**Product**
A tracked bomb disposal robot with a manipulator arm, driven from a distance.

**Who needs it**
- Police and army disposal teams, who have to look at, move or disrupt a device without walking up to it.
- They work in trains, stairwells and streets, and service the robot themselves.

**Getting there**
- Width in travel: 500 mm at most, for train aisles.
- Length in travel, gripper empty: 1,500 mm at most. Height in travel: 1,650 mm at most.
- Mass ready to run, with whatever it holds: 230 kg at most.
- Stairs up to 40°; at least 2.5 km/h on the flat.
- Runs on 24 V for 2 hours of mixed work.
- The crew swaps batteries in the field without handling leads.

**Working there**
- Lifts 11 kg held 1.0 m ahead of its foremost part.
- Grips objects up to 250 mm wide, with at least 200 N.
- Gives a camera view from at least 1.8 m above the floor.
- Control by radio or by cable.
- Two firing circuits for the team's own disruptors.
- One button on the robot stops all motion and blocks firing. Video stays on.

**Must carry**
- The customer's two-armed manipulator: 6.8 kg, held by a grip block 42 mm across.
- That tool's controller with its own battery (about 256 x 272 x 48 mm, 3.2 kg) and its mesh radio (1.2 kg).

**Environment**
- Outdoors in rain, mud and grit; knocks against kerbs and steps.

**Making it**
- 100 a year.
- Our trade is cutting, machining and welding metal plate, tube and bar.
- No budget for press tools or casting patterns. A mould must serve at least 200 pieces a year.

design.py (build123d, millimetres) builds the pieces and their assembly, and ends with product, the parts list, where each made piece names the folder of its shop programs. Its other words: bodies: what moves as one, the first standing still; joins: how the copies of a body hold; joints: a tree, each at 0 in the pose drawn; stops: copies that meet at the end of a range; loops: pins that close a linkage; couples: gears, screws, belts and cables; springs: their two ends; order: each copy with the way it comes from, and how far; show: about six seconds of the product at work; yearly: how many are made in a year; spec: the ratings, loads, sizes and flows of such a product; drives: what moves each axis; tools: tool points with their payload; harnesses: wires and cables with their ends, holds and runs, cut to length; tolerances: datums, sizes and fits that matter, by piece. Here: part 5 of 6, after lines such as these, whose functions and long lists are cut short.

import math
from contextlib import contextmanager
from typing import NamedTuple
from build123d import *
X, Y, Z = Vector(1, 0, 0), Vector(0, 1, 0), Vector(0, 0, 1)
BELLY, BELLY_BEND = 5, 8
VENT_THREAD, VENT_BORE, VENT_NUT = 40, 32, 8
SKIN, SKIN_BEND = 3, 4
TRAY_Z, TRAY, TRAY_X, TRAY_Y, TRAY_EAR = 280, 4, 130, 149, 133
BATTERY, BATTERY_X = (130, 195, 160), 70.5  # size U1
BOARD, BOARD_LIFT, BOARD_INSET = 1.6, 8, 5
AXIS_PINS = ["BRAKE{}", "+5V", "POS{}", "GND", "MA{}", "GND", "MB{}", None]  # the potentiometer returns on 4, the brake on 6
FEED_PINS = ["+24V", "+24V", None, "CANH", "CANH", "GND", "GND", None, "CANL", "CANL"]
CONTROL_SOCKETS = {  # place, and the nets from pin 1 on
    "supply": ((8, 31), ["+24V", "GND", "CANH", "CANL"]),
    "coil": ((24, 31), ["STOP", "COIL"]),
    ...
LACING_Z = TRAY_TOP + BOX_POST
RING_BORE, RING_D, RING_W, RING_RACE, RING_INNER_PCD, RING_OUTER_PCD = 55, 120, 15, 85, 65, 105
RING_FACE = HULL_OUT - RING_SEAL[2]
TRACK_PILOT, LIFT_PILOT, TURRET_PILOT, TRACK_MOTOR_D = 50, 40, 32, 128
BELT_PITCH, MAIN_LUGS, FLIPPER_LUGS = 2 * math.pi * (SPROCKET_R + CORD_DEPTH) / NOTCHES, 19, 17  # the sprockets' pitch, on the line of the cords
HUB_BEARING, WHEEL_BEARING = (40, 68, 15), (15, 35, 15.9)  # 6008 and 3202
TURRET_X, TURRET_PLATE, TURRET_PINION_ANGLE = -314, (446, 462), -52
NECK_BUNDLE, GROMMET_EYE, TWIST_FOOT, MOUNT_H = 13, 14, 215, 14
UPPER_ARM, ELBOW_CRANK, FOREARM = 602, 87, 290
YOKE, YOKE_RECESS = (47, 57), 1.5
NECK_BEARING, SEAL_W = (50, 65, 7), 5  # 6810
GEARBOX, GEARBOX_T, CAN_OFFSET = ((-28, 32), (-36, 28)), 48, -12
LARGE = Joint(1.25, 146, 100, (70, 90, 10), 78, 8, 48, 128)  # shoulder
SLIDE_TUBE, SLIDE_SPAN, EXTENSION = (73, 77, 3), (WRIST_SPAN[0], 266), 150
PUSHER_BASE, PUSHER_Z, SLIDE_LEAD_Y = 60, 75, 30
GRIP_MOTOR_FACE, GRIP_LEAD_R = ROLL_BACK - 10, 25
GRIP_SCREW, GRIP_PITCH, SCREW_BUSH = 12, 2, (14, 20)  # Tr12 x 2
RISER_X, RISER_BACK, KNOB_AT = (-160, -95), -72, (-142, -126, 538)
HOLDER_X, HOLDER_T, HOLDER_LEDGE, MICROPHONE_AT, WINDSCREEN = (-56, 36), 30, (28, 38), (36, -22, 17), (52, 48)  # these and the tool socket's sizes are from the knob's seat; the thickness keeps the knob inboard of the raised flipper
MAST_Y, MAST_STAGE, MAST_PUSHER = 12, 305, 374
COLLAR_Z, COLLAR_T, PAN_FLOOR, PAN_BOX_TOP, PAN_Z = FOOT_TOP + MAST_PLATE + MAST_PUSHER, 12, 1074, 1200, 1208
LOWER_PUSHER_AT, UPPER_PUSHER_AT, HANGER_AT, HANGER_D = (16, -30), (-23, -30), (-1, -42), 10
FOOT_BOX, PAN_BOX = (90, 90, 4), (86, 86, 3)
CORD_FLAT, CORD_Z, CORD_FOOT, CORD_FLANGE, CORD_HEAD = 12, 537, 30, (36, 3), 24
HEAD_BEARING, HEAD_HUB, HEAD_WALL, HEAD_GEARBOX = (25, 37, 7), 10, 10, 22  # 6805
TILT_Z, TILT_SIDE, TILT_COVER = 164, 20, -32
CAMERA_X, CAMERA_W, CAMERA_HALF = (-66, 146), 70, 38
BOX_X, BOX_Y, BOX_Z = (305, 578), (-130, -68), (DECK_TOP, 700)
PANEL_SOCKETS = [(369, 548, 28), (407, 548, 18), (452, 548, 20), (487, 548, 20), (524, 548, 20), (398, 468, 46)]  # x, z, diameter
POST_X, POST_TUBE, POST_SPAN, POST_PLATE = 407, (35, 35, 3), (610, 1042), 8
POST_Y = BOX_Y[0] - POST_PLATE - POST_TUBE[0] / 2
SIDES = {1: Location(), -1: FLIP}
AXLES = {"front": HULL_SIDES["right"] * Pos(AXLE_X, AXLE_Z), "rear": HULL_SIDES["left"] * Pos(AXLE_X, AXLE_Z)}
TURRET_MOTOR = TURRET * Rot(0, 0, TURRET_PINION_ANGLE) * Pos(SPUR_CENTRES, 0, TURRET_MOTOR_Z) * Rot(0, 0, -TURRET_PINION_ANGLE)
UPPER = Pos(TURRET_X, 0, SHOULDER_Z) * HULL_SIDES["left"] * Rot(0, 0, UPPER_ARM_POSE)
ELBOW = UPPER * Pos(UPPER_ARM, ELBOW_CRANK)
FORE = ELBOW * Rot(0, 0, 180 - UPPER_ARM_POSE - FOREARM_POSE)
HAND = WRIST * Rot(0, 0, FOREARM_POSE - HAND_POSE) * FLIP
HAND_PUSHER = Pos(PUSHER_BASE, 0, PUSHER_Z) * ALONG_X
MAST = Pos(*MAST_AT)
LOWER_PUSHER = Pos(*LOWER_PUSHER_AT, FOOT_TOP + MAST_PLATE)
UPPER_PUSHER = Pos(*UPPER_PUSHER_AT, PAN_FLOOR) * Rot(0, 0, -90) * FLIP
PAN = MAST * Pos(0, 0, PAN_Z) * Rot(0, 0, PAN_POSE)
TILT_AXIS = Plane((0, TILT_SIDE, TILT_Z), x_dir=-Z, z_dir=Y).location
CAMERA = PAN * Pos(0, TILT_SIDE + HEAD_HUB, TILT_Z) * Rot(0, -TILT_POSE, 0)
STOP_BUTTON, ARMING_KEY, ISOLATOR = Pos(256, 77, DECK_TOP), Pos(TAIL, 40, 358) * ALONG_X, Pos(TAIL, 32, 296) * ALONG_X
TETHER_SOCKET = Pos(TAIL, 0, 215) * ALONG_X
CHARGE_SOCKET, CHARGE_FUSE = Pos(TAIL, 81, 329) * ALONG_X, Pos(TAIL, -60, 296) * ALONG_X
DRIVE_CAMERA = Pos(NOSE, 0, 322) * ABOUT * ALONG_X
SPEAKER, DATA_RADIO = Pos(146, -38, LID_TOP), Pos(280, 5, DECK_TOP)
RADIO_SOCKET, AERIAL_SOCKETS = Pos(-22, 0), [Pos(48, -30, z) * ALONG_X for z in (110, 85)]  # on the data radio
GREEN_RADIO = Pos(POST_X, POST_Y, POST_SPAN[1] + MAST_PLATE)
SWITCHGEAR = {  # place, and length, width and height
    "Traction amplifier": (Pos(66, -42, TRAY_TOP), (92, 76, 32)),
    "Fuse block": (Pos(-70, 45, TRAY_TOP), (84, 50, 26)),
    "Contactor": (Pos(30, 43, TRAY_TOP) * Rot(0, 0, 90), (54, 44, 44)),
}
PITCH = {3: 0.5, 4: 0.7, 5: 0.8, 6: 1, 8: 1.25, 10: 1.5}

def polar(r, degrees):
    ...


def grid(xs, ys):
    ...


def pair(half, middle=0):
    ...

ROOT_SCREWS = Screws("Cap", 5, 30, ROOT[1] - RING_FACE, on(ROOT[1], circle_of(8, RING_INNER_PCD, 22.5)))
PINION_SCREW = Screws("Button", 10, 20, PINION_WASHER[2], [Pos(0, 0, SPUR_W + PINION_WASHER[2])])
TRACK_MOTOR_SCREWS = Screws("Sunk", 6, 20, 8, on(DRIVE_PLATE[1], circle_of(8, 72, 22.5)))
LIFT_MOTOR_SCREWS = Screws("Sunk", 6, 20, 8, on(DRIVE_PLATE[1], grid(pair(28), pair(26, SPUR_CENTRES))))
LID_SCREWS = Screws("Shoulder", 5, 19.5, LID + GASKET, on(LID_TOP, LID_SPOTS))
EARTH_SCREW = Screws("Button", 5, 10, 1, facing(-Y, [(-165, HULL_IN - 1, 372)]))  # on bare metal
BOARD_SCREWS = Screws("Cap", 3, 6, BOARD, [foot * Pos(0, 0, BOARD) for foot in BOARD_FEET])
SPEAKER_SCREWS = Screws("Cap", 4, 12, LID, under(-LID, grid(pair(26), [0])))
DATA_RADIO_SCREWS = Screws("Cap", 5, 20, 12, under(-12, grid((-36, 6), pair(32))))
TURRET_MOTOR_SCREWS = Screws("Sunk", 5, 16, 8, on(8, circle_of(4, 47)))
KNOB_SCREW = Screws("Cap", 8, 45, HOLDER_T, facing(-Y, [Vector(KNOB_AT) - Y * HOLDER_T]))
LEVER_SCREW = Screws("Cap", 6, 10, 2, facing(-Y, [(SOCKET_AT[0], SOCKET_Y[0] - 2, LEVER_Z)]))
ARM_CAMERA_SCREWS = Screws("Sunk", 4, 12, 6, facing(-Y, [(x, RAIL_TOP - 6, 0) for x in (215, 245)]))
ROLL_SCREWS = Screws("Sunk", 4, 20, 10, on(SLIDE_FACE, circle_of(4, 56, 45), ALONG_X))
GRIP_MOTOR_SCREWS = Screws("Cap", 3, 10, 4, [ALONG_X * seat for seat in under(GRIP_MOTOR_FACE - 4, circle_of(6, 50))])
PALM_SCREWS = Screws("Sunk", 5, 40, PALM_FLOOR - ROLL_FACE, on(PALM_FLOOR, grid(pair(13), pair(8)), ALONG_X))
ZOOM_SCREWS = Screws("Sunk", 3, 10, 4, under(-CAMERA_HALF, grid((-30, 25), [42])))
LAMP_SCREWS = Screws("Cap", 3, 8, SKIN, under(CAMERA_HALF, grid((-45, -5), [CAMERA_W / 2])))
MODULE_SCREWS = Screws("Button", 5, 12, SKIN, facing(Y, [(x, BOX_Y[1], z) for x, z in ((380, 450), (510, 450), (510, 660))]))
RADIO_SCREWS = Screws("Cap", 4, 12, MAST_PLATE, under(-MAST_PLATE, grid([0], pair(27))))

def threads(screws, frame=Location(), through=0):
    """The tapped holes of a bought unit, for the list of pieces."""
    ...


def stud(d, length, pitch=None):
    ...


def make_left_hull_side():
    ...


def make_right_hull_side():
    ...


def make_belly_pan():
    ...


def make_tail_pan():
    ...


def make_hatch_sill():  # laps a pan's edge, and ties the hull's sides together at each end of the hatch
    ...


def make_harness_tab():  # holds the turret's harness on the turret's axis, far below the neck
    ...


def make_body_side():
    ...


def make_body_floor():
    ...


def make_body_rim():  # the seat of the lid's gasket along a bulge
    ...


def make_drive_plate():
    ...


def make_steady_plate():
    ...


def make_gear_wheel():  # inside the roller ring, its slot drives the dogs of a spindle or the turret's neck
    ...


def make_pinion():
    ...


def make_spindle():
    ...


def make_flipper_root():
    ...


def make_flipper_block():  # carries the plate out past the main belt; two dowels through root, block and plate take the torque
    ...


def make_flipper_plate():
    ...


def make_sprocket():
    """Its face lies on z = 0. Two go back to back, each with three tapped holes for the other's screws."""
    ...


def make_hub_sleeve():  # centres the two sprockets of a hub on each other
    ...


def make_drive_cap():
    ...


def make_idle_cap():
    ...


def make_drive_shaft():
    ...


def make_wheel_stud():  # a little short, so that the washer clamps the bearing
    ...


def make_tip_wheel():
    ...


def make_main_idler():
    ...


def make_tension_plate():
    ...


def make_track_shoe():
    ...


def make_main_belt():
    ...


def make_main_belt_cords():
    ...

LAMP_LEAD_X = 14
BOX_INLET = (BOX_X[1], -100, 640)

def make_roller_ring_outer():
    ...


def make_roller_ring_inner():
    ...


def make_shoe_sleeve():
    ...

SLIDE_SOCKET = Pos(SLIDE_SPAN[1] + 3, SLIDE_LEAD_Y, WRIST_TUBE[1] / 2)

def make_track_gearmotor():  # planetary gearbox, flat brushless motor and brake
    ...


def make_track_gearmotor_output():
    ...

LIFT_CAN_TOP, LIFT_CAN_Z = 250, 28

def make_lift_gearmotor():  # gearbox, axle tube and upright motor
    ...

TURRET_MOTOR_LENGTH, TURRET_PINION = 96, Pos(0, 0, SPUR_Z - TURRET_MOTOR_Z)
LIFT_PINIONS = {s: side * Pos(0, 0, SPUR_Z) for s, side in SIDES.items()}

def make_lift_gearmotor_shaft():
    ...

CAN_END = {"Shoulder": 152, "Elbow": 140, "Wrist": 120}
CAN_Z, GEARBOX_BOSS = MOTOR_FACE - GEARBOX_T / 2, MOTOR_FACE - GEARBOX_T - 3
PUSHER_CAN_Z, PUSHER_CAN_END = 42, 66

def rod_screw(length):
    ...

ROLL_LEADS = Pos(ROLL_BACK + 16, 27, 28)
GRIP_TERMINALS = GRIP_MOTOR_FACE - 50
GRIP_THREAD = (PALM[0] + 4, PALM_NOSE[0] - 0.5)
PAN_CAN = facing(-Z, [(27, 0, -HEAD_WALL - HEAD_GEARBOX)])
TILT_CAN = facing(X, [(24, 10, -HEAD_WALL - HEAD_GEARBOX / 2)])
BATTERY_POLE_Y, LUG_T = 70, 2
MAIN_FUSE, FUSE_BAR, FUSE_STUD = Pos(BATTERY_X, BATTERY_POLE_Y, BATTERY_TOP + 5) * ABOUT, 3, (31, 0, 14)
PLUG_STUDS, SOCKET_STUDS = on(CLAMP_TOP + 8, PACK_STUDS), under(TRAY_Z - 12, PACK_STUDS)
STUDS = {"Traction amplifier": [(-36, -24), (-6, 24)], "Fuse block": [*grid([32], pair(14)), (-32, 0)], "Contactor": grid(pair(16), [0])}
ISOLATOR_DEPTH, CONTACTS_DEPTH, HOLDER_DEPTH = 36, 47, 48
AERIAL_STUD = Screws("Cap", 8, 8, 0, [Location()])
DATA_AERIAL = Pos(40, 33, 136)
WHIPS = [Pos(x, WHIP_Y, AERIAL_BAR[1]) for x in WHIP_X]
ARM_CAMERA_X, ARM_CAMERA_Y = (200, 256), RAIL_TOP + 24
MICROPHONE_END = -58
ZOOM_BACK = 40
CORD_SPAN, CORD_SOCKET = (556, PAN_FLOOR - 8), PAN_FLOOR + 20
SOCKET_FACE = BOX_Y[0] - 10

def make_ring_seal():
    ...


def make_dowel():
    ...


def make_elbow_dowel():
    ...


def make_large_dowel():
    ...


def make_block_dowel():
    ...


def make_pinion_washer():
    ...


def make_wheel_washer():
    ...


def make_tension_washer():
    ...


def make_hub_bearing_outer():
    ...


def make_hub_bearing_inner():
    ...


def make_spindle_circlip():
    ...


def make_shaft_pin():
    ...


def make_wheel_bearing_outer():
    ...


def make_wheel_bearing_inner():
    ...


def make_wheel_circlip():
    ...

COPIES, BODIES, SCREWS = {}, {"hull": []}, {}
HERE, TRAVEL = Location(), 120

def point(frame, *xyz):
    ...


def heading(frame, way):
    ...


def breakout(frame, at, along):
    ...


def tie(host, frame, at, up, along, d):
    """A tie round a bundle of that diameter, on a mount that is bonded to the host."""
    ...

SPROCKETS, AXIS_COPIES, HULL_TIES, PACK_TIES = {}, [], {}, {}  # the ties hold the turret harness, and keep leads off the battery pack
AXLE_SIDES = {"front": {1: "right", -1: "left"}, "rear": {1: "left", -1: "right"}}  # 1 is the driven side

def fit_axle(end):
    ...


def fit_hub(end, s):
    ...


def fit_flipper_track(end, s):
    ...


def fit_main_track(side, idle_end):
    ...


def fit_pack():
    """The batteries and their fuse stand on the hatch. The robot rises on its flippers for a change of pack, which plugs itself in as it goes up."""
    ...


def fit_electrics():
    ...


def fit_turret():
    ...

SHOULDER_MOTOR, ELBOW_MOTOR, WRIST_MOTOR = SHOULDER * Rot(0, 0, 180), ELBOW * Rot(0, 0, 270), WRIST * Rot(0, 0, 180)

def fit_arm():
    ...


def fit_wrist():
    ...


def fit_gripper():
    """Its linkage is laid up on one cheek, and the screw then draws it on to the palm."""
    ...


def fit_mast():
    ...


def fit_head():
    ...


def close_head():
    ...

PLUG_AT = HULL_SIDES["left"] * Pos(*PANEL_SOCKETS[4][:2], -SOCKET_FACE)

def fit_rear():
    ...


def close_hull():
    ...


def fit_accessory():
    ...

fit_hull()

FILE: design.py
for end in AXLES:
    fit_axle(end)
for end, s in grid(AXLES, SIDES):
    fit_hub(end, s)
fit_main_track("left", "front")
fit_main_track("right", "rear")
for end, s in grid(AXLES, SIDES):
    fit_flipper_track(end, s)
fit_electrics()
fit_turret()
fit_rear()
fit_arm()
fit_wrist()
fit_gripper()
fit_mast()
fit_head()
fit_pack()

# ---------------------------------------------------------------- wiring
# 24 V, 90 A on a stair: batteries in series > 100 A fuse on the plus pole > pack connector > isolator, which trips before that fuse blows and is reset from outside
# > contactor > traction amplifier, which limits each motor to 70 A, and fuse block > axis boards 1 to 4, fused at 20, 20, 7.5 and 3 A.
# On the boards each channel has a fuse that suits its wires, and the brakes have one more. From before the contactor the fuse block feeds the control board through 5 A.
# The charging socket joins ahead of the isolator, through its own 7.5 A fuse, so that the robot charges switched off.
# The stop button and a contact that the charger's plug opens are in series with the contactor's coil: either cuts all drives, and their brakes close. With the arming key they also feed the firing circuits.
# 12 V, 2 x 2 A, from the control board: radio and speaker; cameras and lamp. 5 V, 0.5 A, on each board: logic, potentiometers, microphone.
# 24 V, isolated, from the control board: a capacitor that fires either pair of the firing box's posts. The posts are shorted until then, and bled to the hull.
# The firing cable's screen joins the firing box's case and the hull's earth screw. Each brake and each potentiometer has a return of its own.
# Track motors, their Hall sensors and brakes: traction amplifier, by the two track harnesses.
# Turret and flipper motors, brakes and potentiometers: axis board 2, by their own leads.
# Wrist, elbow and shoulder: axis board 1. Extension, roll and grip: axis board 3. Mast, pan and tilt: axis board 4. 3 and 4 are the small ones. All by the turret harness,
# which goes on through the slide's socket to the roll actuator, through that one's slip ring to the grip, and through the mast's cord to the head.

HARNESSES = []
HEAVY, STRONG, POWER, LIGHT, SIGNAL = "16 mm2 silicone", "AWG16 PTFE", "AWG18 PTFE", "AWG22 PTFE", "AWG26 PTFE"
FEP_CABLE = {0.14: {2: 2.1, 3: 2.2, 4: 2.4, 5: 2.6, 6: 2.8, 8: 3.2}, 0.25: {2: 2.4, 4: 2.8}}  # across a miniature screened cable, by section and cores; no fuse before one is over 2.5 A
AMPS_PER_MM2, TRAY_IN = 11, "@board tray"
SERVICE_LOOP = 440  # of the speaker's lead, which is plugged in while the lid lies beside the hull
COLOURS = {"+": "red", "GND": "black", "MA": "orange", "MB": "blue", "MC": "brown", "CHASSIS": "green-yellow", "BRAKE": "violet", "CANH": "yellow", "CANL": "green", "": "white"}


def wire(net, a, b, size=SIGNAL, amps=0.1):
    return [net, a, b, f"{size} {next(colour for start, colour in COLOURS.items() if net.startswith(start))}", amps]


def end_on(copy, by, frame, at, out, **more):
    return {"on": copy, "by": by, "at": point(frame, *at), "out": heading(frame, Vector(out).normalized()), **more}


def axis_socket(board, channel):
    return {"board": AXIS_COPIES[board - 1], "ref": f"J{channel}", "keyed": "by a numbered sleeve and the length of its branch"}


def control_socket(name):
    return {"board": "Control board-1", "ref": f"J{list(CONTROL_SOCKETS).index(name) + 1}"}


def control_wires(name, end, pins, amps, size=SIGNAL, first=1):
    """From those pins of a socket of the control board to an end's pins in turn. The first two carry the current."""
    return [wire(CONTROL_SOCKETS[name][1][pin - 1], f"control.{pin}", f"{end}.{first + k}", size, amps if k < 2 else 0.1) for k, pin in enumerate(pins)]


MOTOR, BRAKE, SENSOR = (5, 7), (1, 6), (2, 3, 4)
BRAKED, SENSED, FULL = MOTOR + BRAKE, MOTOR + SENSOR, MOTOR + BRAKE + SENSOR


def axis_wires(source, channel, end, pins, size, amps, first=1):
    return [wire(AXIS_PINS[pin - 1].format(channel), f"{source}.{pin}", f"{end}.{first + k}", *((size, amps) if pin in MOTOR else (SIGNAL, 0.3 if pin in BRAKED else 0.01))) for k, pin in enumerate(pins)]


def fine_cable(start, end, cores):
    mm2 = next(section for section in FEP_CABLE if all(amps <= AMPS_PER_MM2 * section for *_, amps in cores))
    return {"kind": f"{len(cores)}x{mm2} screened robot cable", "d": FEP_CABLE[mm2][len(cores)], "from": start, "to": end, "cores": cores}


def harness(name, after, ends, runs, wires, holds=None, cover=None, screened=False, more_cables=()):
    """screened: the fine wires between each two ends go as the cores of one screened cable, beside the motors' wires."""
    single, cores = [], {}
    for net, a, b, size, amps in wires:
        (start, first), (end, last) = a.split("."), b.split(".")
        if screened and size.startswith(SIGNAL):
            cores.setdefault((start, end), []).append([net, first, last, size.split()[-1], amps])
        else:
            single.append([net, a, b, size, amps])
    cables = [fine_cable(*between, listed) for between, listed in cores.items()] + list(more_cables)
    HARNESSES.append({"name": name, "after": after, "ends": ends, "holds": holds or {}, "runs": [{"via": run, "cover": cover} if cover and isinstance(run, list) else run for run in runs], "wires": single, "cables": cables})


def lead(name, net, a, b, length, way=(), amps=90, after=TRAY_IN):
    harness(name, after, {"a": a, "b": b}, [["a", length, *way, "b"]], [wire(net, "a.1", "b.1", HEAVY, amps)], PACK_TIES.get(name))


def pole(battery, side, out, stacked=0):
    return end_on(f"Battery-{battery}", "ring M6", COPIES["Battery"][battery - 1], (0, side * BATTERY_POLE_Y, BATTERY[2] + 5 + stacked), out, row=[0, 0, 1])


def terminal(name, k, out, stacked=0):
    place, size = SWITCHGEAR[name]
    return end_on(f"{name}-1", "ring M6", HERE, point(place, *STUDS[name][k], size[2] + 5 + stacked), out, row=[0, 0, 1])


def wire_power():
    isolator = [end_on("Isolator-1", "ring M6", ISOLATOR, (x, 0, -ISOLATOR_DEPTH - 5), -Y, row=[-1, 0, 0]) for x in pair(15)]
    plug = [end_on("Pack plug-1", "ring M6", seat, (0, 0, 5), Y, row=[0, 0, 1]) for seat in PLUG_STUDS]
    socket = lambda k, out, stacked=0: end_on("Pack socket-1", "ring M6", HERE, point(SOCKET_STUDS[k], 0, 0, 5 + stacked), out, row=[0, 0, -1])
    lead("Battery link", "+12V_LINK", pole(1, -1, X), pole(2, -1, -X), 125, after="Main fuse-1")
    lead("Pack plus", "+24V", end_on("Main fuse-1", "ring M6", MAIN_FUSE, FUSE_STUD, Y, row=[0, 0, 1]), plug[1], 49, after="Main fuse-1")
    lead("Pack minus", "GND", pole(1, 1, (1, -0.4, 0)), plug[0], 70, after="Main fuse-1")
    lead("Battery plus", "+24V", socket(1, X), isolator[0], 73, ["tie", 180, [190, 28, 244]])
    lead("Battery minus", "GND", socket(0, -Y), terminal("Traction amplifier", 1, X), 135, [[20, -42, 258], "tie", 195, [152, -5, 280]], amps=85)
    lead("Fuse block minus", "GND", socket(0, -X, LUG_T), terminal("Fuse block", 2, -X), 195, [[-110, 25, 258], [-152, 42, 285]], amps=25)
    lead("Contactor feed", "+24V", isolator[1], terminal("Contactor", 1, X), 280, [[230, 65, 258], [190, 62, 310], [112, 59, 342]])
    lead("Traction plus", "+24V", terminal("Contactor", 0, -Y), terminal("Traction amplifier", 0, Y), 75, amps=85)
    lead("Fuse block plus", "+24V", terminal("Contactor", 0, -X, LUG_T), terminal("Fuse block", 0, X), 53, amps=25)
    lead("Logic plus", "+24V", terminal("Contactor", 1, -X, LUG_T), terminal("Fuse block", 1, X), 53, amps=3)
    harness("Contactor coil", TRAY_IN, {"control": control_socket("coil"), "coil": end_on("Contactor-1", "lead", SWITCHGEAR["Contactor"][0], (-18, 22, 24), Y)},
            [["control", 75, "coil"]], control_wires("coil", "coil", (1, 2), 0.4, LIGHT))
    ends = {"socket": end_on("Charging socket-1", "lead", CHARGE_SOCKET, (0, -4, -22), -Z), "fuse": end_on("Charging fuse-1", "lead", CHARGE_FUSE, (0, 11, -30), Y),
            "fuses": end_on("Fuse block-1", "ferrule", SWITCHGEAR["Fuse block"][0], (42, 16, 12), X)}
    runs = [["socket", 320, [140, 81, 300], [20, 79, 298], "fuses"], ["socket", 165, [270, 40, 327], [275, -30, 327], "fuse"]]
    harness("Charging", TRAY_IN, ends, runs, [wire("+24V", "socket.1", "fuse.1", POWER, 5), wire("GND", "socket.2", "fuses.1", POWER, 5)])
    ends = {"fuse": end_on("Charging fuse-1", "lead", CHARGE_FUSE, (11, 0, 5 - HOLDER_DEPTH), X), "isolator": end_on("Isolator-1", "ring M6", ISOLATOR, (-15, 0, -ISOLATOR_DEPTH - 5 - LUG_T), -X, row=[-1, 0, 0])}
    harness("Charging fuse", TRAY_IN, ends, [["fuse", 57, "isolator"]], [wire("+24V", "fuse.1", "isolator.1", "AWG12 PTFE", 5)], cover="sleeve")

    boards, amplifier = ("b2", "b3", "b4", "b1"), SWITCHGEAR["Traction amplifier"][0]
    ends = {"fuses": end_on("Fuse block-1", "Mini-Fit 2x9", SWITCHGEAR["Fuse block"][0], (0, 0, 26), Z, row=[1, 0, 0]), "control": control_socket("supply"),
            "traction": end_on("Traction amplifier-1", "JST XH 2", amplifier, (10, -20, 32), Z), **{name: axis_socket(int(name[1]), 4) for name in boards}}
    wires = [wire("+24V", "fuses.9", "control.1", LIGHT, 3), wire("GND", "fuses.18", "control.2", LIGHT, 3)]
    wires += [wire(FEED_PINS[pin - 1], f"fuses.{2 * k + way}", f"{name}.{pin}", *((STRONG, 8.5) if name < "b3" else (POWER, 3))) for k, name in enumerate(boards) for pin, way in ((1, 1), (2, 2), (6, 10), (7, 11))]
    for net, first, pin, last in (("CANH", 3, 4, 1), ("CANL", 4, 9, 2)):
        stops = [f"control.{first}", *(f"{name}.{pin + k}" for name in boards for k in (0, 1)), f"traction.{last}"]
        wires += [wire(net, a, b) for a, b in zip(stops[::2], stops[1::2])]
    holds = {"far": breakout(HERE, (-70, 48, 352), Z), "bar": {"tie": "Lacing bar-1", **breakout(HERE, (-38, 9, LACING_Z + SKIN + 3.5), (1, -0.3, 0))}, "near": breakout(HERE, (20, -52, 358), X)}
    runs = [["fuses", 33, "far", 55, "bar", 90, "near", 125, "b1"], ["far", 80, "b3"], ["far", 130, "b4"], ["bar", 135, "b2"], ["bar", 80, [-26, -12, 342], "control"], ["near", 80, "traction"]]
    harness("Supply and CAN", TRAY_IN, ends, runs, wires, holds, "twisted", screened=True)


def wire_hull():
    amplifier = SWITCHGEAR["Traction amplifier"][0]
    for k, (end, y, length, way) in enumerate((("front", 17, 185, [[120, -50, 248], "tie", 230, [-140, -40, 238]]), ("rear", -20, 145, [])), 1):
        ends = {"amplifier": end_on("Traction amplifier-1", "Mega-Fit 2x4", amplifier, (46, y, 14), X, keyed="by a numbered sleeve"),
                "halls": end_on("Traction amplifier-1", "JST XH 5", amplifier, (46, y, 27), X, row=[0, 1, 0], keyed="by a numbered sleeve"),
                "motor": end_on(f"Track gearmotor-{k}", "lead", AXLES[end], (*polar(TRACK_MOTOR_D / 2, 125), -25), polar(1, 125))}
        wires = [wire(net, f"amplifier.{pin}", f"motor.{pin}", *(("AWG12 PTFE", 17) if pin < 7 else (STRONG, 0.6))) for pin, net in enumerate(("MA", "MA", "MB", "MB", "MC", "MC", "BRAKE", "GND"), 1)]
        wires += [wire(net, f"halls.{pin}", f"motor.{8 + pin}", amps=0.02) for pin, net in enumerate(("+5V", "GND", "HALL_A", "HALL_B", "HALL_C"), 1)]
        name, runs = f"{AXLE_SIDES[end][1].title()} track", [["amplifier", 42, "y", length, *way, "motor"], {"via": ["halls", 60, "y"]}]
        harness(name, "Drive camera-1", ends, runs, wires, {"y": breakout(amplifier, (90, y, -10), -Z), **PACK_TIES.get(name, {})}, "braid", screened=True)
    motors = (("Turret", end_on("Turret gearmotor-1", "lead", TURRET_MOTOR, (28, 0, -25), X), 4, 155),
              *((f"{end.title()} lift", end_on(f"Lift gearmotor-{k}", "lead", AXLES[end] * Pos(0, LIFT_CAN_TOP - 12, LIFT_CAN_Z) * Rot(0, turn, 0), (27, 0, 0), X), 8.5, length)
                for k, end, turn, length in ((1, "front", 125, 185), (2, "rear", 210, 280))))
    for channel, (name, motor, amps, length) in enumerate(motors, 1):
        harness(f"{name} motor", TRAY_IN if channel > 1 else "@turret deck", {"board": axis_socket(2, channel), "motor": motor}, [["board", length, "motor"]], axis_wires("board", channel, "motor", FULL, POWER, amps), cover="braid", screened=True)
    ends = {"control": control_socket("stop"), "button": end_on("Stop contacts-1", "ferrule", STOP_BUTTON, (-16, 0, 10 - CONTACTS_DEPTH), -X, row=[0, 1, 0], pitch=10),
            "inhibit": end_on("Charging socket-1", "lead", CHARGE_SOCKET, (0, 5, -22), -Z)}
    wires = [wire(net, a, b, LIGHT, 0.5) for net, a, b in (("+24V", "control.1", "button.1"), ("RELEASED", "button.2", "inhibit.1"), ("STOP", "inhibit.2", "control.2"))]
    runs = [["button", 75, "y", 240, [100, 12, 375], "control"], ["inhibit", 130, "y"]]
    harness("Stop", TRAY_IN, ends, runs, wires, {"y": breakout(HERE, (170, 55, 372), (-1, -0.6, 0))})
    ends = {"control": control_socket("speaker"), "unit": end_on("Speaker-1", "JST GH 4", SPEAKER, (0, 0, 0), -Z)}
    bar = {"tie": "Lacing bar-1", **breakout(HERE, (-24, 14, LACING_Z + SKIN + 1.5), (1, 0.3, 0))}
    run = ["control", 120, [-42, -14, 356], "bar", SERVICE_LOOP, [10, 105, 386], [110, 125, 386], [150, 50, 384], [105, -15, 384], "unit"]
    harness("Speaker", TRAY_IN, ends, [run], control_wires("speaker", "unit", (1, 2, 3, 4), 0.5), {"bar": bar}, screened=True)
    for name, unit_end, amps, length, way in (
            ("key", end_on("Arming contacts-1", "ferrule", ARMING_KEY, (0, 0, -CONTACTS_DEPTH), -Z, row=[0, 1, 0], pitch=10), 0.1, 335, [[180, 20, 365], [90, -20, 372]]),
            ("radio", end_on("Data radio-1", "M12 8", DATA_RADIO * RADIO_SOCKET, (0, 0, 0), -Z), 0.9, 355, [[200, 14, 330], [90, -8, 362]]),
            ("tether", end_on("Tether socket-1", "lead", TETHER_SOCKET, (0, 0, -22), -Z), 0.1, 415, [[255, 8, 240], [190, 10, 290], [140, -10, 345]]),
            ("drive camera", end_on("Drive camera-1", "lead", DRIVE_CAMERA, (0, 0, -34), -Z), 0.2, 340, [[-335, 20, 322], [-290, 50, 320], [-200, 70, 320], [-140, 28, 332]])):
        wires = control_wires(name, "unit", range(1, len(CONTROL_SOCKETS[name][1]) + 1), amps)
        harness(name.capitalize(), TRAY_IN, {"control": control_socket(name), "unit": unit_end}, [["unit", length, *way, "control"]], wires, screened=True)


def wire_turret():
    side, low = YOKE[0], TURRET_PLATE[0]
    ends = {f"b{board}{channel}": axis_socket(board, channel) for board, channel in grid((1, 3, 4), (1, 2, 3))}
    ends.update(control=control_socket("turret"), firing=control_socket("firing"),
                earth=end_on("Right hull side-1", "ring M5", HERE, point(EARTH_SCREW.seats[0], 0, 0, -EARTH_SCREW.grip), X, row=[0, -1, 0]))
    above = {
        "shoulder": end_on("Shoulder gearmotor-1", "M17 7", SHOULDER_MOTOR, (CAN_END["Shoulder"], CAN_OFFSET, CAN_Z), X),
        "elbow": end_on("Elbow gearmotor-1", "M17 7", ELBOW_MOTOR, (CAN_END["Elbow"] - 12, CAN_OFFSET - 20, CAN_Z), -Y),
        "wrist": end_on("Wrist gearmotor-1", "push-pull 7", WRIST_MOTOR, (CAN_END["Wrist"] - 12, CAN_OFFSET + 20, CAN_Z), Y),
        "extension": end_on("Extension motor-1", "M8 5", HAND * HAND_PUSHER, (PUSHER_CAN_END - 10, 0, PUSHER_CAN_Z + 15), Z),
        "slide": end_on("Slide socket-1", "push-pull 6", HAND * SLIDE_SOCKET, (0, 0, 9), Z),
        "camera": end_on("Arm camera-1", "M8 3", HAND, (ARM_CAMERA_X[0], ARM_CAMERA_Y - 10, 0), -X),
        "posts": end_on("Firing box-1", "M8 5", FORE, (160, -50, -20), -Z),
        "microphone": end_on("Microphone-1", "M8 3", Pos(KNOB_AT) * Pos(MICROPHONE_AT), (MICROPHONE_END, 0, 0), -X),
        "mast": end_on("Mast motor-1", "M8 2", MAST * LOWER_PUSHER, (PUSHER_CAN_END - 26, 0, PUSHER_CAN_Z - 15), -Z),
        "cord": end_on("Cord foot-1", "push-pull 18", MAST, (0, MAST_Y + CORD_FLAT, CORD_Z), Y),
    }
    wires = [
        *axis_wires("b11", 1, "wrist", FULL, LIGHT, 2.5), *axis_wires("b12", 2, "elbow", FULL, POWER, 4.5), *axis_wires("b13", 3, "shoulder", FULL, STRONG, 7.5),
        *axis_wires("b31", 1, "extension", SENSED, SIGNAL, 1.5), *axis_wires("b32", 2, "slide", BRAKED, SIGNAL, 2), *axis_wires("b33", 3, "slide", MOTOR, SIGNAL, 2.1, 5),
        *axis_wires("b41", 1, "mast", MOTOR, SIGNAL, 0.7), *axis_wires("b41", 1, "cord", MOTOR, SIGNAL, 0.7), *axis_wires("b42", 2, "cord", SENSED, SIGNAL, 0.5, 3), *axis_wires("b43", 3, "cord", SENSED, SIGNAL, 0.5, 8),
        *control_wires("turret", "camera", (1, 2, 3), 0.4), *control_wires("turret", "microphone", (4, 5, 6), 0.1),
        *control_wires("turret", "cord", (7, 8, 9, 10), 0.4, first=13), *control_wires("turret", "cord", (11, 12), 0.5, first=17),
        wire("CHASSIS", "firing.6", "earth.1", "AWG24 PTFE")]
    cores = [[net, str(pin), str(pin), colour, 1] for pin, (net, colour) in enumerate(zip(CONTROL_SOCKETS["firing"][1], ("white", "brown", "green", "yellow", "grey")), 1)]
    firing = {"kind": "5x0.14 twisted screened robot cable", "d": FEP_CABLE[0.14][8], "from": "firing", "to": "posts", "cores": cores}  # two twisted pairs, and the screen's drain wire
    below = {
        **HULL_TIES,
        "y1": breakout(HERE, (15, -72, 372), (-1, 1, 0)), "y3": breakout(HERE, (-45, 62, 378), -Y), "y4": breakout(HERE, (30, 76, 372), (-1, -0.6, 0)),
        "bar": {"tie": "Lacing bar-1", **breakout(HERE, (-102, 9, LACING_Z + SKIN + NECK_BUNDLE / 2), X)},
    }
    holds = {
        "neck": tie("Turret plate-1", HERE, (TURRET_X + 62, 0, low), -Z, X, NECK_BUNDLE),
        "tail": tie("Riser-1", HERE, (sum(RISER_X) / 2, RISER_BACK, 483), Y, X, 9),
        "foot": tie("Foot box-1", MAST, (FOOT_BOX[0] / 2, 10, 580), X, (0, -0.5, 1), 3),
        "turret": tie("Turret plate-1", HERE, (TURRET_X + 10, 45, sum(TURRET_PLATE) / 2), Y, (-0.5, 0, 1), 9),
        **{f"arm {k}": tie("Upper arm tube-1", UPPER, (x, 0, -side), -Z, X, 9) for k, x in enumerate((165, 300, 435), 1)},
        "elbow axis": tie("Elbow gearmotor-1", ELBOW, (0, 0, GEARBOX_BOSS), -Z, (2, 3, 0), 8),
        "can": {"tie": "Wrist gearmotor-1", **breakout(WRIST_MOTOR, (CAN_END["Wrist"] - 26, CAN_OFFSET, CAN_Z - 27.5), X)},
        "actuator": {"tie": "Extension actuator-1", **breakout(HAND, (160, 0, PUSHER_Z + 14), X)},
        "wrist axis": tie("Wrist gearmotor-1", FORE, (FOREARM, 0, GEARBOX_BOSS), -Z, X, 6),
    }
    runs = [
        ["b11", 70, "y1"], ["b12", 80, "y1"], ["b13", 100, "y1", 160, "bar"], ["b31", 80, "y3"], ["b32", 80, "y3"], ["b33", 90, "y3", 100, [-60, 25, 362], "bar"],
        ["b41", 110, "y4"], ["b42", 85, "y4"], ["b43", 70, "y4", 160, "bar"], ["control", 85, [-72, -4, 352], "bar"], ["firing", 140, [-85, -35, 356], "bar"],
        ["bar", 120, "earth"], ["bar", 135, "side 2", 140, "side 1", 175, [TURRET_X + 2, 64, TWIST_FOOT - 10], [TURRET_X, 32, TWIST_FOOT - 38], "twist"],
        {"via": ["twist", 275, [TURRET_X, 0, 365], [TURRET_X - 4, 0, 400], [TURRET_X + 25, 0, 427], "neck"]},  # no braid here: the fine cables hang loose, and each twists by itself
        ["neck", 165, [-195, -10, 440], "tail", 155, [-30, -42, 515], "cord"], ["tail", 140, [-72, -62, 515], "shoulder"], ["tail", 260, [30, -66, 515], "foot", 100, "mast"],
        ["tail", 235, [-200, -80, 497], [-240, -130, 535], "microphone"],
        ["neck", 150, [-228, 30, 428], [-262, 62, 428], "turret", 275, [TURRET_X - 5, 66, 530], "arm 1", 137, "arm 2", 137, "arm 3", 105, "elbow"],
        ["arm 3", 220, "elbow axis", 265, point(FORE, 60, -45, -130), "can", 100, "wrist axis", 200, point(HAND, 80, 0, 136), "actuator"],
        ["can", 195, point(FORE, 146, -30, -118), point(FORE, 155, -85, -103), "wrist"], ["can", 150, point(FORE, 156, -8, -122), point(FORE, 148, -40, -100), "posts"],
        ["actuator", 105, point(HAND, 188, 30, 85), "extension"], ["actuator", 190, point(HAND, 195, 40, 80), point(HAND, 150, 76, 35), "camera"], ["actuator", 295, point(HAND, 225, 15, 185), "slide"]]
    later = lambda named: {name: {**words, "after": holds["wrist axis"]["tie"]} for name, words in named.items()}
    harness("Turret", TRAY_IN, {**ends, **later(above)}, runs, wires, {**below, **later(holds)}, "braid", screened=True, more_cables=[firing])
    return {int(b.split(".")[1]): (net, size, amps) for net, _, b, size, amps in wires if b.startswith("cord.")}, [w for w in wires if w[2].startswith("slide.")]


def wire_slide(arriving):
    ends = {"slide": end_on("Slide socket-1", "solder", HAND * SLIDE_SOCKET, (0, 0, -6), -Z, row=heading(HAND, Y), pitch=1.3), "roll": end_on("Roll actuator-1", "lead", HAND * ROLL_LEADS, (0, 0, 0), X)}
    wires = [[net, b, f"roll.{k}", "AWG24 PTFE " + size.split()[-1], amps] for k, (net, _, b, size, amps) in enumerate(arriving, 1)]
    harness("Slide", "@roll and grip drives", ends, [["slide", 98, point(HAND, SLIDE_SPAN[1] - 14, 28, 29), "roll"]], wires)
    ends = {"ring": end_on("Roll actuator output-1", "lead", HAND, (GRIP_MOTOR_FACE, 0, GRIP_LEAD_R), -X), "motor": end_on("Grip gearmotor-1", "solder", HAND, (GRIP_TERMINALS, 0, GRIP_LEAD_R), X, row=heading(HAND, Y), pitch=5)}
    harness("Grip", "Grip gearmotor-1", ends, [["ring", 52, "motor"]], [wire(AXIS_PINS[pin - 1].format(3), f"ring.{k}", f"motor.{k}", LIGHT, 2.1) for k, pin in enumerate(MOTOR, 1)])


def wire_head(cores):
    ends = {"cord": end_on("Cord head-1", "JST PHD 2x9", MAST, (0, MAST_Y, CORD_SOCKET), Z, row=[1, 0, 0], fitted_in_place=True),
            "mast": end_on("Mast motor-2", "lead", MAST * UPPER_PUSHER, (PUSHER_CAN_END - 26, -15, PUSHER_CAN_Z), -Y),
            "pan": end_on("Pan gearmotor-1", "JST GH 5", MAST * Pos(0, 0, PAN_Z) * PAN_CAN[0], (0, 0, 48), Z),
            "tilt": end_on("Tilt gearmotor-1", "JST GH 5", PAN * TILT_AXIS * TILT_CAN[0], (0, 0, 48), Z),
            "zoom": end_on("Zoom camera-1", "JST GH 4", CAMERA, (ZOOM_BACK, 42, 0), X), "lamp": end_on("Lamp-1", "JST GH 2", CAMERA, (LAMP_LEAD_X, CAMERA_W / 2, CAMERA_HALF + SKIN), -Z)}
    pins = [f"{name}.{k + 1}" for name, count in (("mast", 2), ("pan", 5), ("tilt", 5), ("zoom", 4), ("lamp", 2)) for k in range(count)]
    holds = {"housing": tie("Tilt housing-1", PAN, (16, TILT_SIDE - HEAD_WALL, 120), -Y, Z, 4.5), "case": tie("Camera case-1", CAMERA, (60, 8, 0), Y, X, 3)}
    runs = [["cord", 170, point(MAST, 10, -14, 1114), point(MAST, *LOWER_PUSHER_AT, PAN_FLOOR), point(MAST, 16, -62, 1055), "mast"], ["cord", 85, "pan"],
            ["cord", 200, point(MAST, 0, 0, PAN_Z - 36), point(PAN, 0, 0, 24), "y", 29, "tilt"],
            ["y", 65, "housing", 185, point(PAN, 8, -24, 146), point(PAN, 0, -14, TILT_Z), point(CAMERA, 0, 8, 0), point(CAMERA, 25, 15, 0), "case", 92, point(CAMERA, 88, 32, -8), "zoom"],
            ["case", 140, point(CAMERA, 95, 30, 14), point(CAMERA, 45, 35, 26), "lamp"]]
    for hold in holds.values():
        hold["after"] = hold["tie"]
    wires = [[net, f"cord.{core}", pin, size.replace(SIGNAL, "AWG24 PTFE") if core < 3 else size, amps] for (core, (net, size, amps)), pin in zip(sorted(cores.items()), pins)]
    harness("Head", "@mast", ends, runs, wires, {**holds, "y": breakout(PAN, (0, -2, 62), Z)}, screened=True)


def wire_rear():
    x, z, _ = PANEL_SOCKETS[3]
    cable = lambda d: [{"kind": "4x0.5 screened cable", "d": d, "from": "a", "to": "b", "cores": [[net, str(k), str(k), colour, 1] for k, (net, colour) in enumerate((("+12V_BOX", "red"), ("GND", "black"), ("DATA+", "white"), ("DATA-", "green")), 1)]}]
    HARNESSES.append({"name": "Box loop", "cables": cable(7), "runs": [["a", 185, [645, -135, 592], "b"]], "ends": {
        "a": end_on("Panel sockets-1", "push-pull 4", PLUG_AT, (48, 0, 18), X, drawn="Angled plug-1"), "b": end_on("Accessory controller-1", "push-pull 4", HERE, (BOX_INLET[0] - 8, *BOX_INLET[1:]), X)}})
    hold = tie("Box face-1", HERE, (POST_X, BOX_Y[0], 588), -Y, Z, 5)
    run = ["a", 185, [x - 35, -205, z], "mouth", 437, [POST_X, POST_Y, 700], [POST_X, POST_Y, 900], "b"]
    HARNESSES.append({"name": "Mesh radio", "after": "Radio seat-1", "cables": cable(5), "runs": [run], "holds": {"mouth": {**hold, "after": hold["tie"]}}, "ends": {
        "a": end_on("Panel sockets-1", "push-pull 4", HERE, (x, SOCKET_FACE + 4, z), -Y, after="Angled plug-1"), "b": end_on("Mesh radio-1", "M8 4", GREEN_RADIO, (0, 0, 0), -Z)}})
    for name, socket, foot, length in zip(("Audio", "Video"), AERIAL_SOCKETS, WHIPS, (178, 228)):
        ends = {"a": end_on("Data radio-1", "SMA", DATA_RADIO * socket, (0, 0, 0), Z), "b": end_on(f"{name} whip-1", "SMA", foot, (0, 0, -AERIAL_STUD.length), -Z)}
        HARNESSES.append({"name": f"{name} aerial", "ends": ends, "runs": [["a", length, "b"]], "cables": [{"kind": "coax RG316", "d": 2.5, "from": "a", "to": "b"}]})


wire_power()
wire_hull()
CORD_CORES, SLIDE_WIRES = wire_turret()
wire_slide(SLIDE_WIRES)
wire_head(CORD_CORES)
wire_rear()
close_head()
close_hull()
fit_accessory()

# ---------------------------------------------------------------- the list of pieces

ALU, ALU_SHEET, ALU_TUBE, ALU_HARD = "aluminium 6061-T6", "aluminium 5052-H32", "aluminium 6063-T6", "aluminium 7075-T6"
GEAR_STEEL, STAINLESS, ACETAL = "alloy steel 42CrMo4", "stainless steel 303", "acetal (POM)"
SILVER, GREY, DARK, TAN, BLACK = "#c9cad2 paint", "#94959c paint", "#56575b paint", "#b3ac88 paint", "#1c1c1f paint"
ANODISED = "anodised aluminium"
MADE = {
    (ALU, DARK): ["Left hull side", "Right hull side", "Body rim", "Hatch sill", "Flipper block", "Arm rest"],
    (ALU_SHEET, DARK): ["Belly pan", "Tail pan", "Harness tab", "Battery hatch", "Battery tray", "Body floor"],
    (ALU_SHEET, GREY): ["Body side"],
    (ALU_HARD, DARK): ["Flipper plate"],
    ("structural steel S355", DARK): ["Flipper root"],  # stiff, so that the belt's pull doesn't bow it against the sprocket's lip
    (ALU, GREY): ["Tension plate", "Turret plate", "Turret neck", "Riser", "Foot plate", "Foot cover", "Shoulder barrel", "Large motor cap", "Motor flange", "Microphone holder", "Tool socket", "Palm", "Palm nose"],
    (ALU_HARD, GREY): ["Cheek", "Drive link", "Guide link", "Finger"],
    (ALU, SILVER): [
        "Battery post", "Battery clamp", "Board tray", "Lacing bar", "Deck lip", "Lid", "Tether post", "Turret deck", "Rear deck", "Drive plate", "Steady plate", "Idle cap", "Tip cap",
        "Turret motor plate", "Elbow barrel", "Wrist barrel", "Small motor cap", "Shoulder drive yoke", "Shoulder idle yoke", "Elbow drive yoke", "Elbow idle yoke", "Wrist drive yoke", "Wrist idle yoke",
        "Tube plug", "Upper arm tube", "Forearm tube", "Wrist tube", "Actuator bracket", "Camera rail", "Roll collar", "Foot lid", "Hanger rod", "Hanger foot", "Pan lid",
        "Head hub", "Tilt housing", "Tilt cover", "Tilt side cap", "Camera case", "Camera lid", "Box column", "Box post", "Post plate", "Radio seat", "Aerial bar"],
    (ALU_TUBE, SILVER): ["Foot box", "Outer mast tube", "Radio post"],
    (ALU, ANODISED): ["Sprocket", "Hub sleeve", "Roller", "Flipper idler", "Main idler", "Slide plate", "Slide bulkhead", "Mast collar", "Pan floor"],
    (ALU, f"#94959c {ANODISED}"): ["Tip wheel"],
    (ALU_TUBE, ANODISED): ["Slide tube", "Middle mast tube", "Inner mast tube", "Pan box"],
    (ALU_SHEET, TAN): ["Box face", "Box back"],
    (ALU_SHEET, BLACK): ["Connector panel"],
    (GEAR_STEEL, "blackened steel"): ["Spindle", "Drive shaft", *(f"{size} {piece}" for size, piece in grid(("Large", "Small"), ("ring gear", "first carrier", "output carrier")))],  # quenched and tempered, as sold

    ("case-hardening steel 16MnCr5", "blackened steel"): ["Gear wheel", "Pinion", "Large sun", "Small sun", "Large planet", "Small planet"],
    (STAINLESS, "stainless steel"): ["Drive cap", "Wheel stud"],
    ("phosphor bronze", "bronze"): ["Grip nut", "Coupler"],
    ("phenolic laminate", "#4a4440 plastic"): ["Wrist guide", "Wrist slider"],  # a graphited bearing grade
    (ACETAL, "white plastic"): ["Outer mast guide", "Middle mast guide", "Middle mast slider", "Inner mast slider"],
    (ACETAL, "black plastic"): ["Track shoe"],
    ("rubber NR", "#656662 rubber"): ["Main belt", "Flipper belt"],
    ("rubber EPDM", "black rubber"): ["Battery pad", "Finger pad", "Hatch gasket", "Wrist wiper"],
    ("foam", "black rubber"): ["Lid gasket", "Neck grommet"],  # closed-cell EPDM
    ("FR4", "green plastic"): ["Axis board", "Small axis board", "Control board"],
}


def bought(name, material, finish, *parts):
    """Entries for the parts (piece, grams, and further words) of one bought thing."""
    return {piece: {"bought": name, "material": material, "finish": finish, "grams": grams, **(more[0] if more else {})} for piece, grams, *more in parts}


def tapped(*sets):
    return {"threads": [hole for holes in sets for hole in holes]}


def ball_bearing(piece, name, size, grams):
    return bought(f"sealed ball bearing {name}, {size[0]} x {size[1]} x {size[2]}", "bearing steel", "blackened steel", (f"{piece} outer", 0.7 * grams), (f"{piece} inner", 0.3 * grams))


PANEL_THREAD = {"d": 22, "pitch": 1.5, "from": (0, 0, -BELLY), "to": (0, 0, -22)}
VENT_SCREW = {"d": VENT_THREAD, "pitch": 1.5}
PROP = {"prop": True}
BOUGHT = {
    **bought("bolted crossed roller bearing 55 x 120 x 15, static 29.5 kN", "bearing steel", "ground steel", ("Roller ring outer", 631), ("Roller ring inner", 369, tapped(threads(ROOT_SCREWS, Pos(0, 0, RING_W - RING_FACE), through=RING_W)))),
    **ball_bearing("Hub bearing", "6008", HUB_BEARING, 190),
    **ball_bearing("Wheel bearing", "3202, double row", WHEEL_BEARING, 66),
    **ball_bearing("Shoulder bearing", "6814", LARGE.bearing, 140),
    **ball_bearing("Joint bearing", "6810", NECK_BEARING, 52),
    **ball_bearing("Head bearing", "6805", HEAD_BEARING, 22),
    **bought("drawn cup needle bearing 10 x 14 x 10", "bearing steel", "ground steel", ("Needle bearing", 4.1)),
    **bought("shaft seal 75 x 90 x 8, NBR", "rubber NBR", "black rubber", ("Ring seal", 22)),
    **bought("shaft seal 70 x 78 x 5, NBR", "rubber NBR", "black rubber", ("Large seal", 9)),
    **bought("shaft seal 50 x 62 x 5, NBR", "rubber NBR", "black rubber", ("Small seal", 7)),
    **bought("shaft circlip DIN 471 40 x 1.75", "spring steel", "blackened steel", ("Spindle circlip", 6, {"flexible": True})),
    **bought("shaft circlip DIN 471 20 x 1.2, groove 19 x 1.3", "spring steel", "blackened steel", ("Hub circlip", 1.3)),
    **bought("bore circlip DIN 472 35 x 1.5", "spring steel", "blackened steel", ("Wheel circlip", 3.3, {"flexible": True})),
    **bought("hardened dowel pin 6 m6 x 20, steel, ISO 8734", "hardened steel, 60 HRC", "ground steel", ("Dowel", 4.4)),
    **bought("hardened dowel pin 10 m6 x 28, steel, ISO 8734", "hardened steel, 60 HRC", "ground steel", ("Input planet pin", 17.3)),
    **bought("hardened dowel pin 10 m6 x 32, steel, ISO 8734", "hardened steel, 60 HRC", "ground steel", ("Output planet pin", 19.7)),
    **bought("hardened dowel pin 10 m6 x 24, steel, ISO 8734", "hardened steel, 60 HRC", "ground steel", ("Large dowel", 14.8)),
    **bought("hardened dowel pin 10 m6 x 20, steel, ISO 8734", "hardened steel, 60 HRC", "ground steel", ("Elbow dowel", 12.3)),
    **bought("hardened dowel pin 8 m6 x 14, steel, ISO 8734", "hardened steel, 60 HRC", "ground steel", ("Large joint dowel", 5.5)),
    **bought("hardened dowel pin 6 m6 x 14, steel, ISO 8734", "hardened steel, 60 HRC", "ground steel", ("Small joint dowel", 3.1)),
    **bought("hardened dowel pin 5 m6 x 14, steel, ISO 8734", "hardened steel, 60 HRC", "ground steel", ("Ring pin", 2.2)),
    **bought("hardened dowel pin 10 m6 x 65, steel, ISO 8734", "hardened steel, 60 HRC", "ground steel", ("Block dowel", 40)),
    **bought("slotted spring pin ISO 8752 4 x 24, heavy duty", "spring steel", "blackened steel", ("Shaft pin", 1.4)),
    **bought("shoulder screw 6 x 10, M5, ISO 7379", "stainless steel", "stainless steel", ("Lid screw", 6, tapped([{**stud(5, LID_SCREWS.length)[0], "from": (0, 0, -LID_SCREWS.grip)}]))),
    **bought("sealed charging socket 22 mm with cap, 2 poles, 48 V 10 A, with 1 NC contact that the plug opens", "PA6", "black plastic", ("Charging socket", 20, tapped([{"male": True, **PANEL_THREAD}]))),
    **bought("sealed panel fuse holder 22 mm with leads, and fuse 58 V 7.5 A", "PA6", "black plastic", ("Charging fuse", 25, tapped([{"male": True, **PANEL_THREAD}]))),
    **bought("hooded vent M40 x 1.5, 6 cm2 free", "PA6", "black plastic", ("Vent", 40, tapped([{"male": True, **VENT_SCREW, "from": (0, 0, -BELLY), "to": (0, 0, -BELLY - VENT_NUT)}]))),
    **bought("ring nut M40 x 1.5", "PA6", "black plastic", ("Vent nut", 6, tapped([{"male": False, **VENT_SCREW, "from": (0, 0, 0), "to": (0, 0, VENT_NUT)}]))),
    **bought("ring nut M22 x 1.5", "PA6", "black plastic", ("Panel nut", 3, tapped([{"male": False, **PANEL_THREAD, "from": (0, 0, 0), "to": (0, 0, 12)}]))),
    **bought("bronze bush 12 x 14 x 20", "sintered bronze", "bronze", ("Screw bush", 6)),
    **bought("bronze bush 6 x 8 x 5", "sintered bronze", "bronze", ("Link bush", 0.8)),
    **bought(f"endless band of dipped aramid cords 34 x 1.2, {MAIN_LUGS * BELT_PITCH:.0f} long, 20 kN", "aramid cord", "#c9a83c fabric", ("Main belt cords", 75)),
    **bought(f"endless band of dipped aramid cords 34 x 1.2, {FLIPPER_LUGS * BELT_PITCH:.0f} long, 20 kN", "aramid cord", "#c9a83c fabric", ("Flipper belt cords", 67)),
    **bought("hexagon standoff M3 x 8, male and female", "brass", "nickel", ("Standoff", 1.5, tapped(stud(3, TRAY), threads(BOARD_SCREWS._replace(seats=[Pos(0, 0, BOARD_LIFT + BOARD)]))))),
    **bought("star knob 66 with cap and stud M8 x 45", "PA6", "#3a3b40 plastic", ("Star knob", 80, tapped(stud(8, KNOB_SCREW.length))), ("Knob cap", 2, {"finish": "#6c6d73 plastic"})),
    **bought("clamping lever with stud M6 x 10", "PA6", "#3a3b40 plastic", ("Clamp lever", 14, tapped(stud(6, LEVER_SCREW.length)))),
    **bought("bonded cable tie standoff 16 x 16 x 14", "PA6", "black plastic", ("Tie mount", 1.5)),
    **bought("potted push-pull socket, 6 pins", "PA6", "black plastic", ("Slide socket", 3)),
    **bought("flanged steel compression limiter for M6, 21 long", "steel", "zinc steel", ("Shoe sleeve", 6)),
    **bought("large washer 10.5 x 30 x 2.5, ISO 7093", "steel", "zinc steel", ("Pinion washer", 12)),
    "Wheel washer": {"bought": "ISO7089 M10", "finish": "stainless steel"},
    "Tension washer": {"bought": "ISO7089 M8", "finish": "stainless steel"},
    **bought("all-metal flange lock nut M10, ISO 7044", "steel", "zinc steel", ("Tension nut", 12, tapped([{"male": False, "d": 10, "pitch": PITCH[10], "from": (0, 0, 0), "to": (0, 0, 11.4)}]))),
    "Pole nut": {"bought": "ISO4032 M6"},
    "Pivot pin": {"bought": "ISO2338 6x45"},
    "Link pin": {"bought": "ISO2338 6x30"},
    **bought("brushless planetary gear motor 24 V 900 W, 40:1, 75 rpm, 95 N m, with Hall sensors and spring brake", "steel", BLACK, ("Track gearmotor", 6800, tapped(threads(TRACK_MOTOR_SCREWS))), ("Track gearmotor output", 220)),
    **bought("transaxle gear motor 24 V 200 W, 590:1, 5.1 rpm, 175 N m, with spring brake and geared potentiometer", "steel", BLACK, ("Lift gearmotor", 4300, tapped(threads(LIFT_MOTOR_SCREWS))),
             ("Lift gearmotor shaft", 750, tapped(*(threads(PINION_SCREW, seat) for seat in LIFT_PINIONS.values())))),
    **bought("angled planetary gear motor 24 V 80 W, 390:1, 7.7 rpm, 41 N m, with spring brake and geared potentiometer", "steel", BLACK, ("Turret gearmotor", 2000, tapped(threads(TURRET_MOTOR_SCREWS))),
             ("Turret gearmotor shaft", 215, tapped(threads(PINION_SCREW, TURRET_PINION)))),
    **bought("planetary and hypoid gear motor 24 V 180 W, 200:1, 35 rpm, 22 N m, with spring brake and geared potentiometer", "steel", "#7f8494 paint", ("Shoulder gearmotor", 1800), ("Shoulder gearmotor shaft", 160, {"finish": "ground steel"})),
    **bought("planetary and hypoid gear motor 24 V 100 W, 150:1, 42 rpm, 9 N m, with spring brake and geared potentiometer", "steel", "#7f8494 paint", ("Elbow gearmotor", 1600), ("Elbow gearmotor shaft", 110, {"finish": "ground steel"})),
    **bought("planetary and hypoid gear motor 24 V 50 W, 120:1, 46 rpm, 5.2 N m, with spring brake and geared potentiometer", "steel", "#7f8494 paint", ("Wrist gearmotor", 1400), ("Wrist gearmotor shaft", 110, {"finish": "ground steel"})),
    **bought("electric linear actuator 24 V 30 W, 800 N, 10 mm/s, stroke 150, self-locking lead screw, with potentiometer", "aluminium", SILVER,
             ("Extension actuator", 230), ("Extension rod", 110, tapped(threads(rod_screw(SLIDE_SPAN[1] - PUSHER_BASE)))), ("Extension motor", 150, {"finish": BLACK})),
    **bought("electric linear actuator 24 V 15 W, 150 N, 12.5 mm/s, stroke 305, self-locking lead screw, with end switches", "aluminium", SILVER,
             ("Mast actuator", 300), ("Mast rod", 170, tapped(threads(rod_screw(MAST_PUSHER)))), ("Mast motor", 130, {"finish": BLACK})),
    **bought("hollow rotary actuator 24 V 40 W, strain wave reducer 400:1, 8 rpm, 25 N m, with output bearing, brake and slip ring 2 x 5 A", "steel", BLACK,
             ("Roll actuator", 820, tapped(threads(ROLL_SCREWS))), ("Roll actuator output", 330, tapped(threads(PALM_SCREWS), threads(GRIP_MOTOR_SCREWS)))),
    **bought("planetary gear motor 42 mm, 24 V 50 W, 60 rpm, 5 N m, with ball thrust bearings and lead screw Tr12 x 2", "steel", "zinc steel", ("Grip gearmotor", 640),
             ("Grip gearmotor shaft", 175, tapped([{"male": True, "d": GRIP_SCREW, "pitch": GRIP_PITCH, "from": (GRIP_THREAD[0], 0, 0), "to": (GRIP_THREAD[1], 0, 0)}]))),
    **bought("hollow-shaft gear motor 24 V 10 W, 5 rpm, 5 N m, self-locking, with slip clutch and geared potentiometer", "steel", "zinc steel", ("Pan gearmotor", 210), ("Pan gearmotor output", 45)),
    **bought("hollow-shaft worm gear motor 24 V 10 W, 5 rpm, 5 N m, with slip clutch and potentiometer", "steel", "zinc steel", ("Tilt gearmotor", 190), ("Tilt gearmotor output", 45)),
    **bought("sealed lead-acid battery U1, 12 V 35 Ah, with handle", "ABS", "#2a2a2c plastic",
             ("Battery", 11500, tapped([{**stud(6, 11)[0], "from": (0, y, BATTERY[2] + 5), "to": (0, y, BATTERY[2] + 16)} for y in pair(BATTERY_POLE_Y)]))),
    **bought("dual brushless motor controller 24 V, 2 x 70 A, CAN, with brake outputs", "aluminium", "#27407a paint", ("Traction amplifier", 450)),
    **bought("fuse block 32 V, five ways: 20, 20, 7.5 and 3 A switched, 5 A unswitched, with negative bus", "PA6", "black plastic", ("Fuse block", 160)),
    **bought("drawer connector plug, 2 poles, 60 V 150 A, with M6 studs and steel bushes", "PA6", "black plastic", ("Pack plug", 110)),
    **bought("drawer connector socket, 2 floating poles, 60 V 150 A, with M6 studs and steel bushes", "PA6", "black plastic", ("Pack socket", 130)),
    **bought("contactor 24 V coil, 150 A", "PA6", "black plastic", ("Contactor", 350)),
    **bought("battery terminal fuse 58 V 100 A in holder", "PA6", "#8a1c16 plastic", ("Main fuse", 70)),
    **bought("sealed mushroom stop button 22 mm, head 40, latching, 1 NC 24 V 3 A", "PA6", "#c0281e plastic", ("Stop button", 30, tapped([{"male": True, **PANEL_THREAD}])), ("Stop contacts", 30, {"finish": "black plastic", **tapped([{"male": False, **PANEL_THREAD}])})),
    **bought("sealed key switch 22 mm, 1 NO 24 V 3 A, key free only when off", "PA6", "nickel", ("Arming key", 45, tapped([{"male": True, **PANEL_THREAD}])), ("Arming contacts", 30, {"finish": "black plastic", **tapped([{"male": False, **PANEL_THREAD}])})),
    **bought("sealed push-pull socket 22 mm, 8 pins, with leads", "brass", "nickel", ("Tether socket", 45, tapped([{"male": True, **PANEL_THREAD}]))),
    **bought("coiled tether lead, 8 cores, with push-pull plug", "TPU", "black rubber", ("Tether plug", 40, {"material": "PA6", "finish": "black plastic"}), ("Tether lead", 50)),
    **bought("battery isolator switch 48 V 150 A, with delayed circuit breaker 90 A that its key resets", "PA6", "black plastic", ("Isolator key", 30, tapped([{"male": True, **PANEL_THREAD}])), ("Isolator", 120, tapped([{"male": False, **PANEL_THREAD}]))),
    **bought("sealed drive camera 12 V 2 W", "aluminium", BLACK, ("Drive camera", 130)),
    **bought("sealed colour camera 12 V 4 W with lamp ring", "aluminium", SILVER, ("Arm camera", 240, tapped(threads(ARM_CAMERA_SCREWS))), ("Arm camera hood", 70, {"finish": BLACK})),
    **bought("zoom camera block 12 V 4 W", "steel", BLACK, ("Zoom camera", 230, tapped(threads(ZOOM_SCREWS)))),
    **bought("glass window 44 x 3", "glass", "clear", ("Camera window", 11)),
    **bought("sealed LED lamp 12 V 6 W", "aluminium", SILVER, ("Lamp", 190, tapped(threads(LAMP_SCREWS)))),
    **bought("weatherproof speaker 12 V 5 W with amplifier and status beacon", "aluminium", "#3b3b45 paint", ("Speaker", 480, tapped(threads(SPEAKER_SCREWS))), ("Speaker cap", 15, {"finish": SILVER})),
    **bought("microphone 5 V with foam windscreen", "ABS", "#c2ab52 plastic", ("Microphone", 28, {"finish": BLACK}), ("Windscreen", 2)),
    **bought("firing terminal box, four insulated binding posts for two circuits, 60 V 10 A, with its case on pin 5", "aluminium", SILVER, ("Firing box", 180)),
    **bought("retractile cord, 18 cores AWG26, with moulded ends", "TPU", "black rubber", ("Mast cord", 220, {"flexible": True}), ("Cord foot", 40, {"material": "PA6"}),
             ("Cord head", 15, {"material": "PA6", **tapped([{"male": True, **PANEL_THREAD, "from": (0, 0, PAN_FLOOR), "to": (0, 0, CORD_SOCKET)}])})),
    **bought("radio link for data, audio and video, 12 V 10 W", "aluminium", "#5f6062 paint", ("Data radio", 1900, tapped(threads(DATA_RADIO_SCREWS), threads(AERIAL_STUD, DATA_AERIAL)))),
    **bought("whip aerial 780, stud M8", "stainless steel", "#47474a paint", ("Data whip", 50, tapped(stud(8, 8)))),
    **bought("whip aerial 230, stud M8 with SMA socket", "steel", "#77777a paint", ("Audio whip", 30, tapped(stud(8, 8)))),
    **bought("whip aerial 325, stud M8 with SMA socket", "steel", BLACK, ("Video whip", 45, tapped(stud(8, 8)))),
    **bought("mesh radio 12 V 12 W with four aerials", "aluminium", "#36513b paint", ("Mesh radio", 1100, tapped(threads(RADIO_SCREWS))), ("Radio aerials", 140, {"finish": BLACK})),
    **bought("accessory controller with its own protected battery, 12 V out", "aluminium", BLACK, ("Accessory controller", 3200, tapped(threads(MODULE_SCREWS))),
             ("Panel sockets", 150, {"finish": "nickel"}), ("Switch guard", 20, {"finish": "#1f3568 plastic"})),
    **bought("angled push-pull plug, 4 pins", "PA6", "black plastic", ("Angled plug", 45)),
    **bought("two-armed telemanipulator accessory, folded, with grip block", "aluminium", "#aaa878 paint", ("Accessory grip", 250, {"finish": SILVER, **PROP}), ("Accessory body", 3050, PROP), ("Accessory eyes", 100, {"finish": BLACK, **PROP}),
             ("Accessory shoulder", 480, PROP), ("Accessory upper link", 400, {"finish": "#3a3a36 paint", **PROP}), ("Accessory elbow", 250, PROP), ("Accessory forearm", 490, PROP),
             ("Accessory cover", 10, {"finish": "#3a3a36 paint", **PROP}), ("Accessory grasper", 60, {"finish": "stainless steel", **PROP})),
}


def placed(piece, shape):
    return [place * shape for place in COPIES[piece]]


if __name__ == "__main__":
    assembly = Compound(children=[
        *placed("Belly pan", make_belly_pan()),  # Belly pan
        *placed("Harness tab", make_harness_tab()),  # Harness tab
        *placed("Hatch sill", make_hatch_sill()),  # Hatch sill
        *placed("Left hull side", make_left_hull_side()),  # Left hull side
        *placed("Tail pan", make_tail_pan()),  # Tail pan
        *placed("Right hull side", make_right_hull_side()),  # Right hull side
        *placed("Body floor", make_body_floor()),  # Body floor
        *placed("Body side", make_body_side()),  # Body side
        *placed("Body rim", make_body_rim()),  # Body rim
        *placed("Roller ring outer", make_roller_ring_outer()),  # Roller ring outer
        *placed("Roller ring inner", make_roller_ring_inner()),  # Roller ring inner
        *placed("Ring seal", make_ring_seal()),  # Ring seal
        *placed("Gear wheel", make_gear_wheel()),  # Gear wheel
        *placed("Spindle", make_spindle()),  # Spindle
        *placed("Dowel", make_dowel()),  # Dowel
        *placed("Drive plate", make_drive_plate()),  # Drive plate
        *placed("Lift gearmotor", make_lift_gearmotor()),  # Lift gearmotor
        *placed("Lift gearmotor shaft", make_lift_gearmotor_shaft()),  # Lift gearmotor shaft
        *placed("Track gearmotor", make_track_gearmotor()),  # Track gearmotor
        *placed("Track gearmotor output", make_track_gearmotor_output()),  # Track gearmotor output
        *placed("Steady plate", make_steady_plate()),  # Steady plate
        *placed("Pinion", make_pinion()),  # Pinion
        *placed("Pinion washer", make_pinion_washer()),  # Pinion washer
        *placed("Large dowel", make_large_dowel()),  # Large dowel
        *placed("Elbow dowel", make_elbow_dowel()),  # Elbow dowel
        *placed("Flipper root", make_flipper_root()),  # Flipper root
        *placed("Sprocket", make_sprocket()),  # Sprocket
        *placed("Hub bearing outer", make_hub_bearing_outer()),  # Hub bearing outer
        *placed("Hub bearing inner", make_hub_bearing_inner()),  # Hub bearing inner
        *placed("Hub sleeve", make_hub_sleeve()),  # Hub sleeve
        *placed("Spindle circlip", make_spindle_circlip()),  # Spindle circlip
        *placed("Drive shaft", make_drive_shaft()),  # Drive shaft
        *placed("Shaft pin", make_shaft_pin()),  # Shaft pin
        *placed("Drive cap", make_drive_cap()),  # Drive cap
        *placed("Idle cap", make_idle_cap()),  # Idle cap
        *placed("Track shoe", make_track_shoe()),  # Track shoe
        *placed("Shoe sleeve", make_shoe_sleeve()),  # Shoe sleeve
        *placed("Tension plate", make_tension_plate()),  # Tension plate
        *placed("Tension washer", make_tension_washer()),  # Tension washer
        *placed("Main belt cords", make_main_belt_cords()),  # Main belt cords
        *placed("Main belt", make_main_belt()),  # Main belt
        *placed("Main idler", make_main_idler()),  # Main idler
        *placed("Wheel bearing outer", make_wheel_bearing_outer()),  # Wheel bearing outer
        *placed("Wheel bearing inner", make_wheel_bearing_inner()),  # Wheel bearing inner
        *placed("Wheel circlip", make_wheel_circlip()),  # Wheel circlip
        *placed("Wheel stud", make_wheel_stud()),  # Wheel stud
        *placed("Wheel washer", make_wheel_washer()),  # Wheel washer
        *placed("Flipper block", make_flipper_block()),  # Flipper block
        *placed("Flipper plate", make_flipper_plate()),  # Flipper plate
        *placed("Block dowel", make_block_dowel()),  # Block dowel
        *placed("Tip wheel", make_tip_wheel()),  # Tip wheel
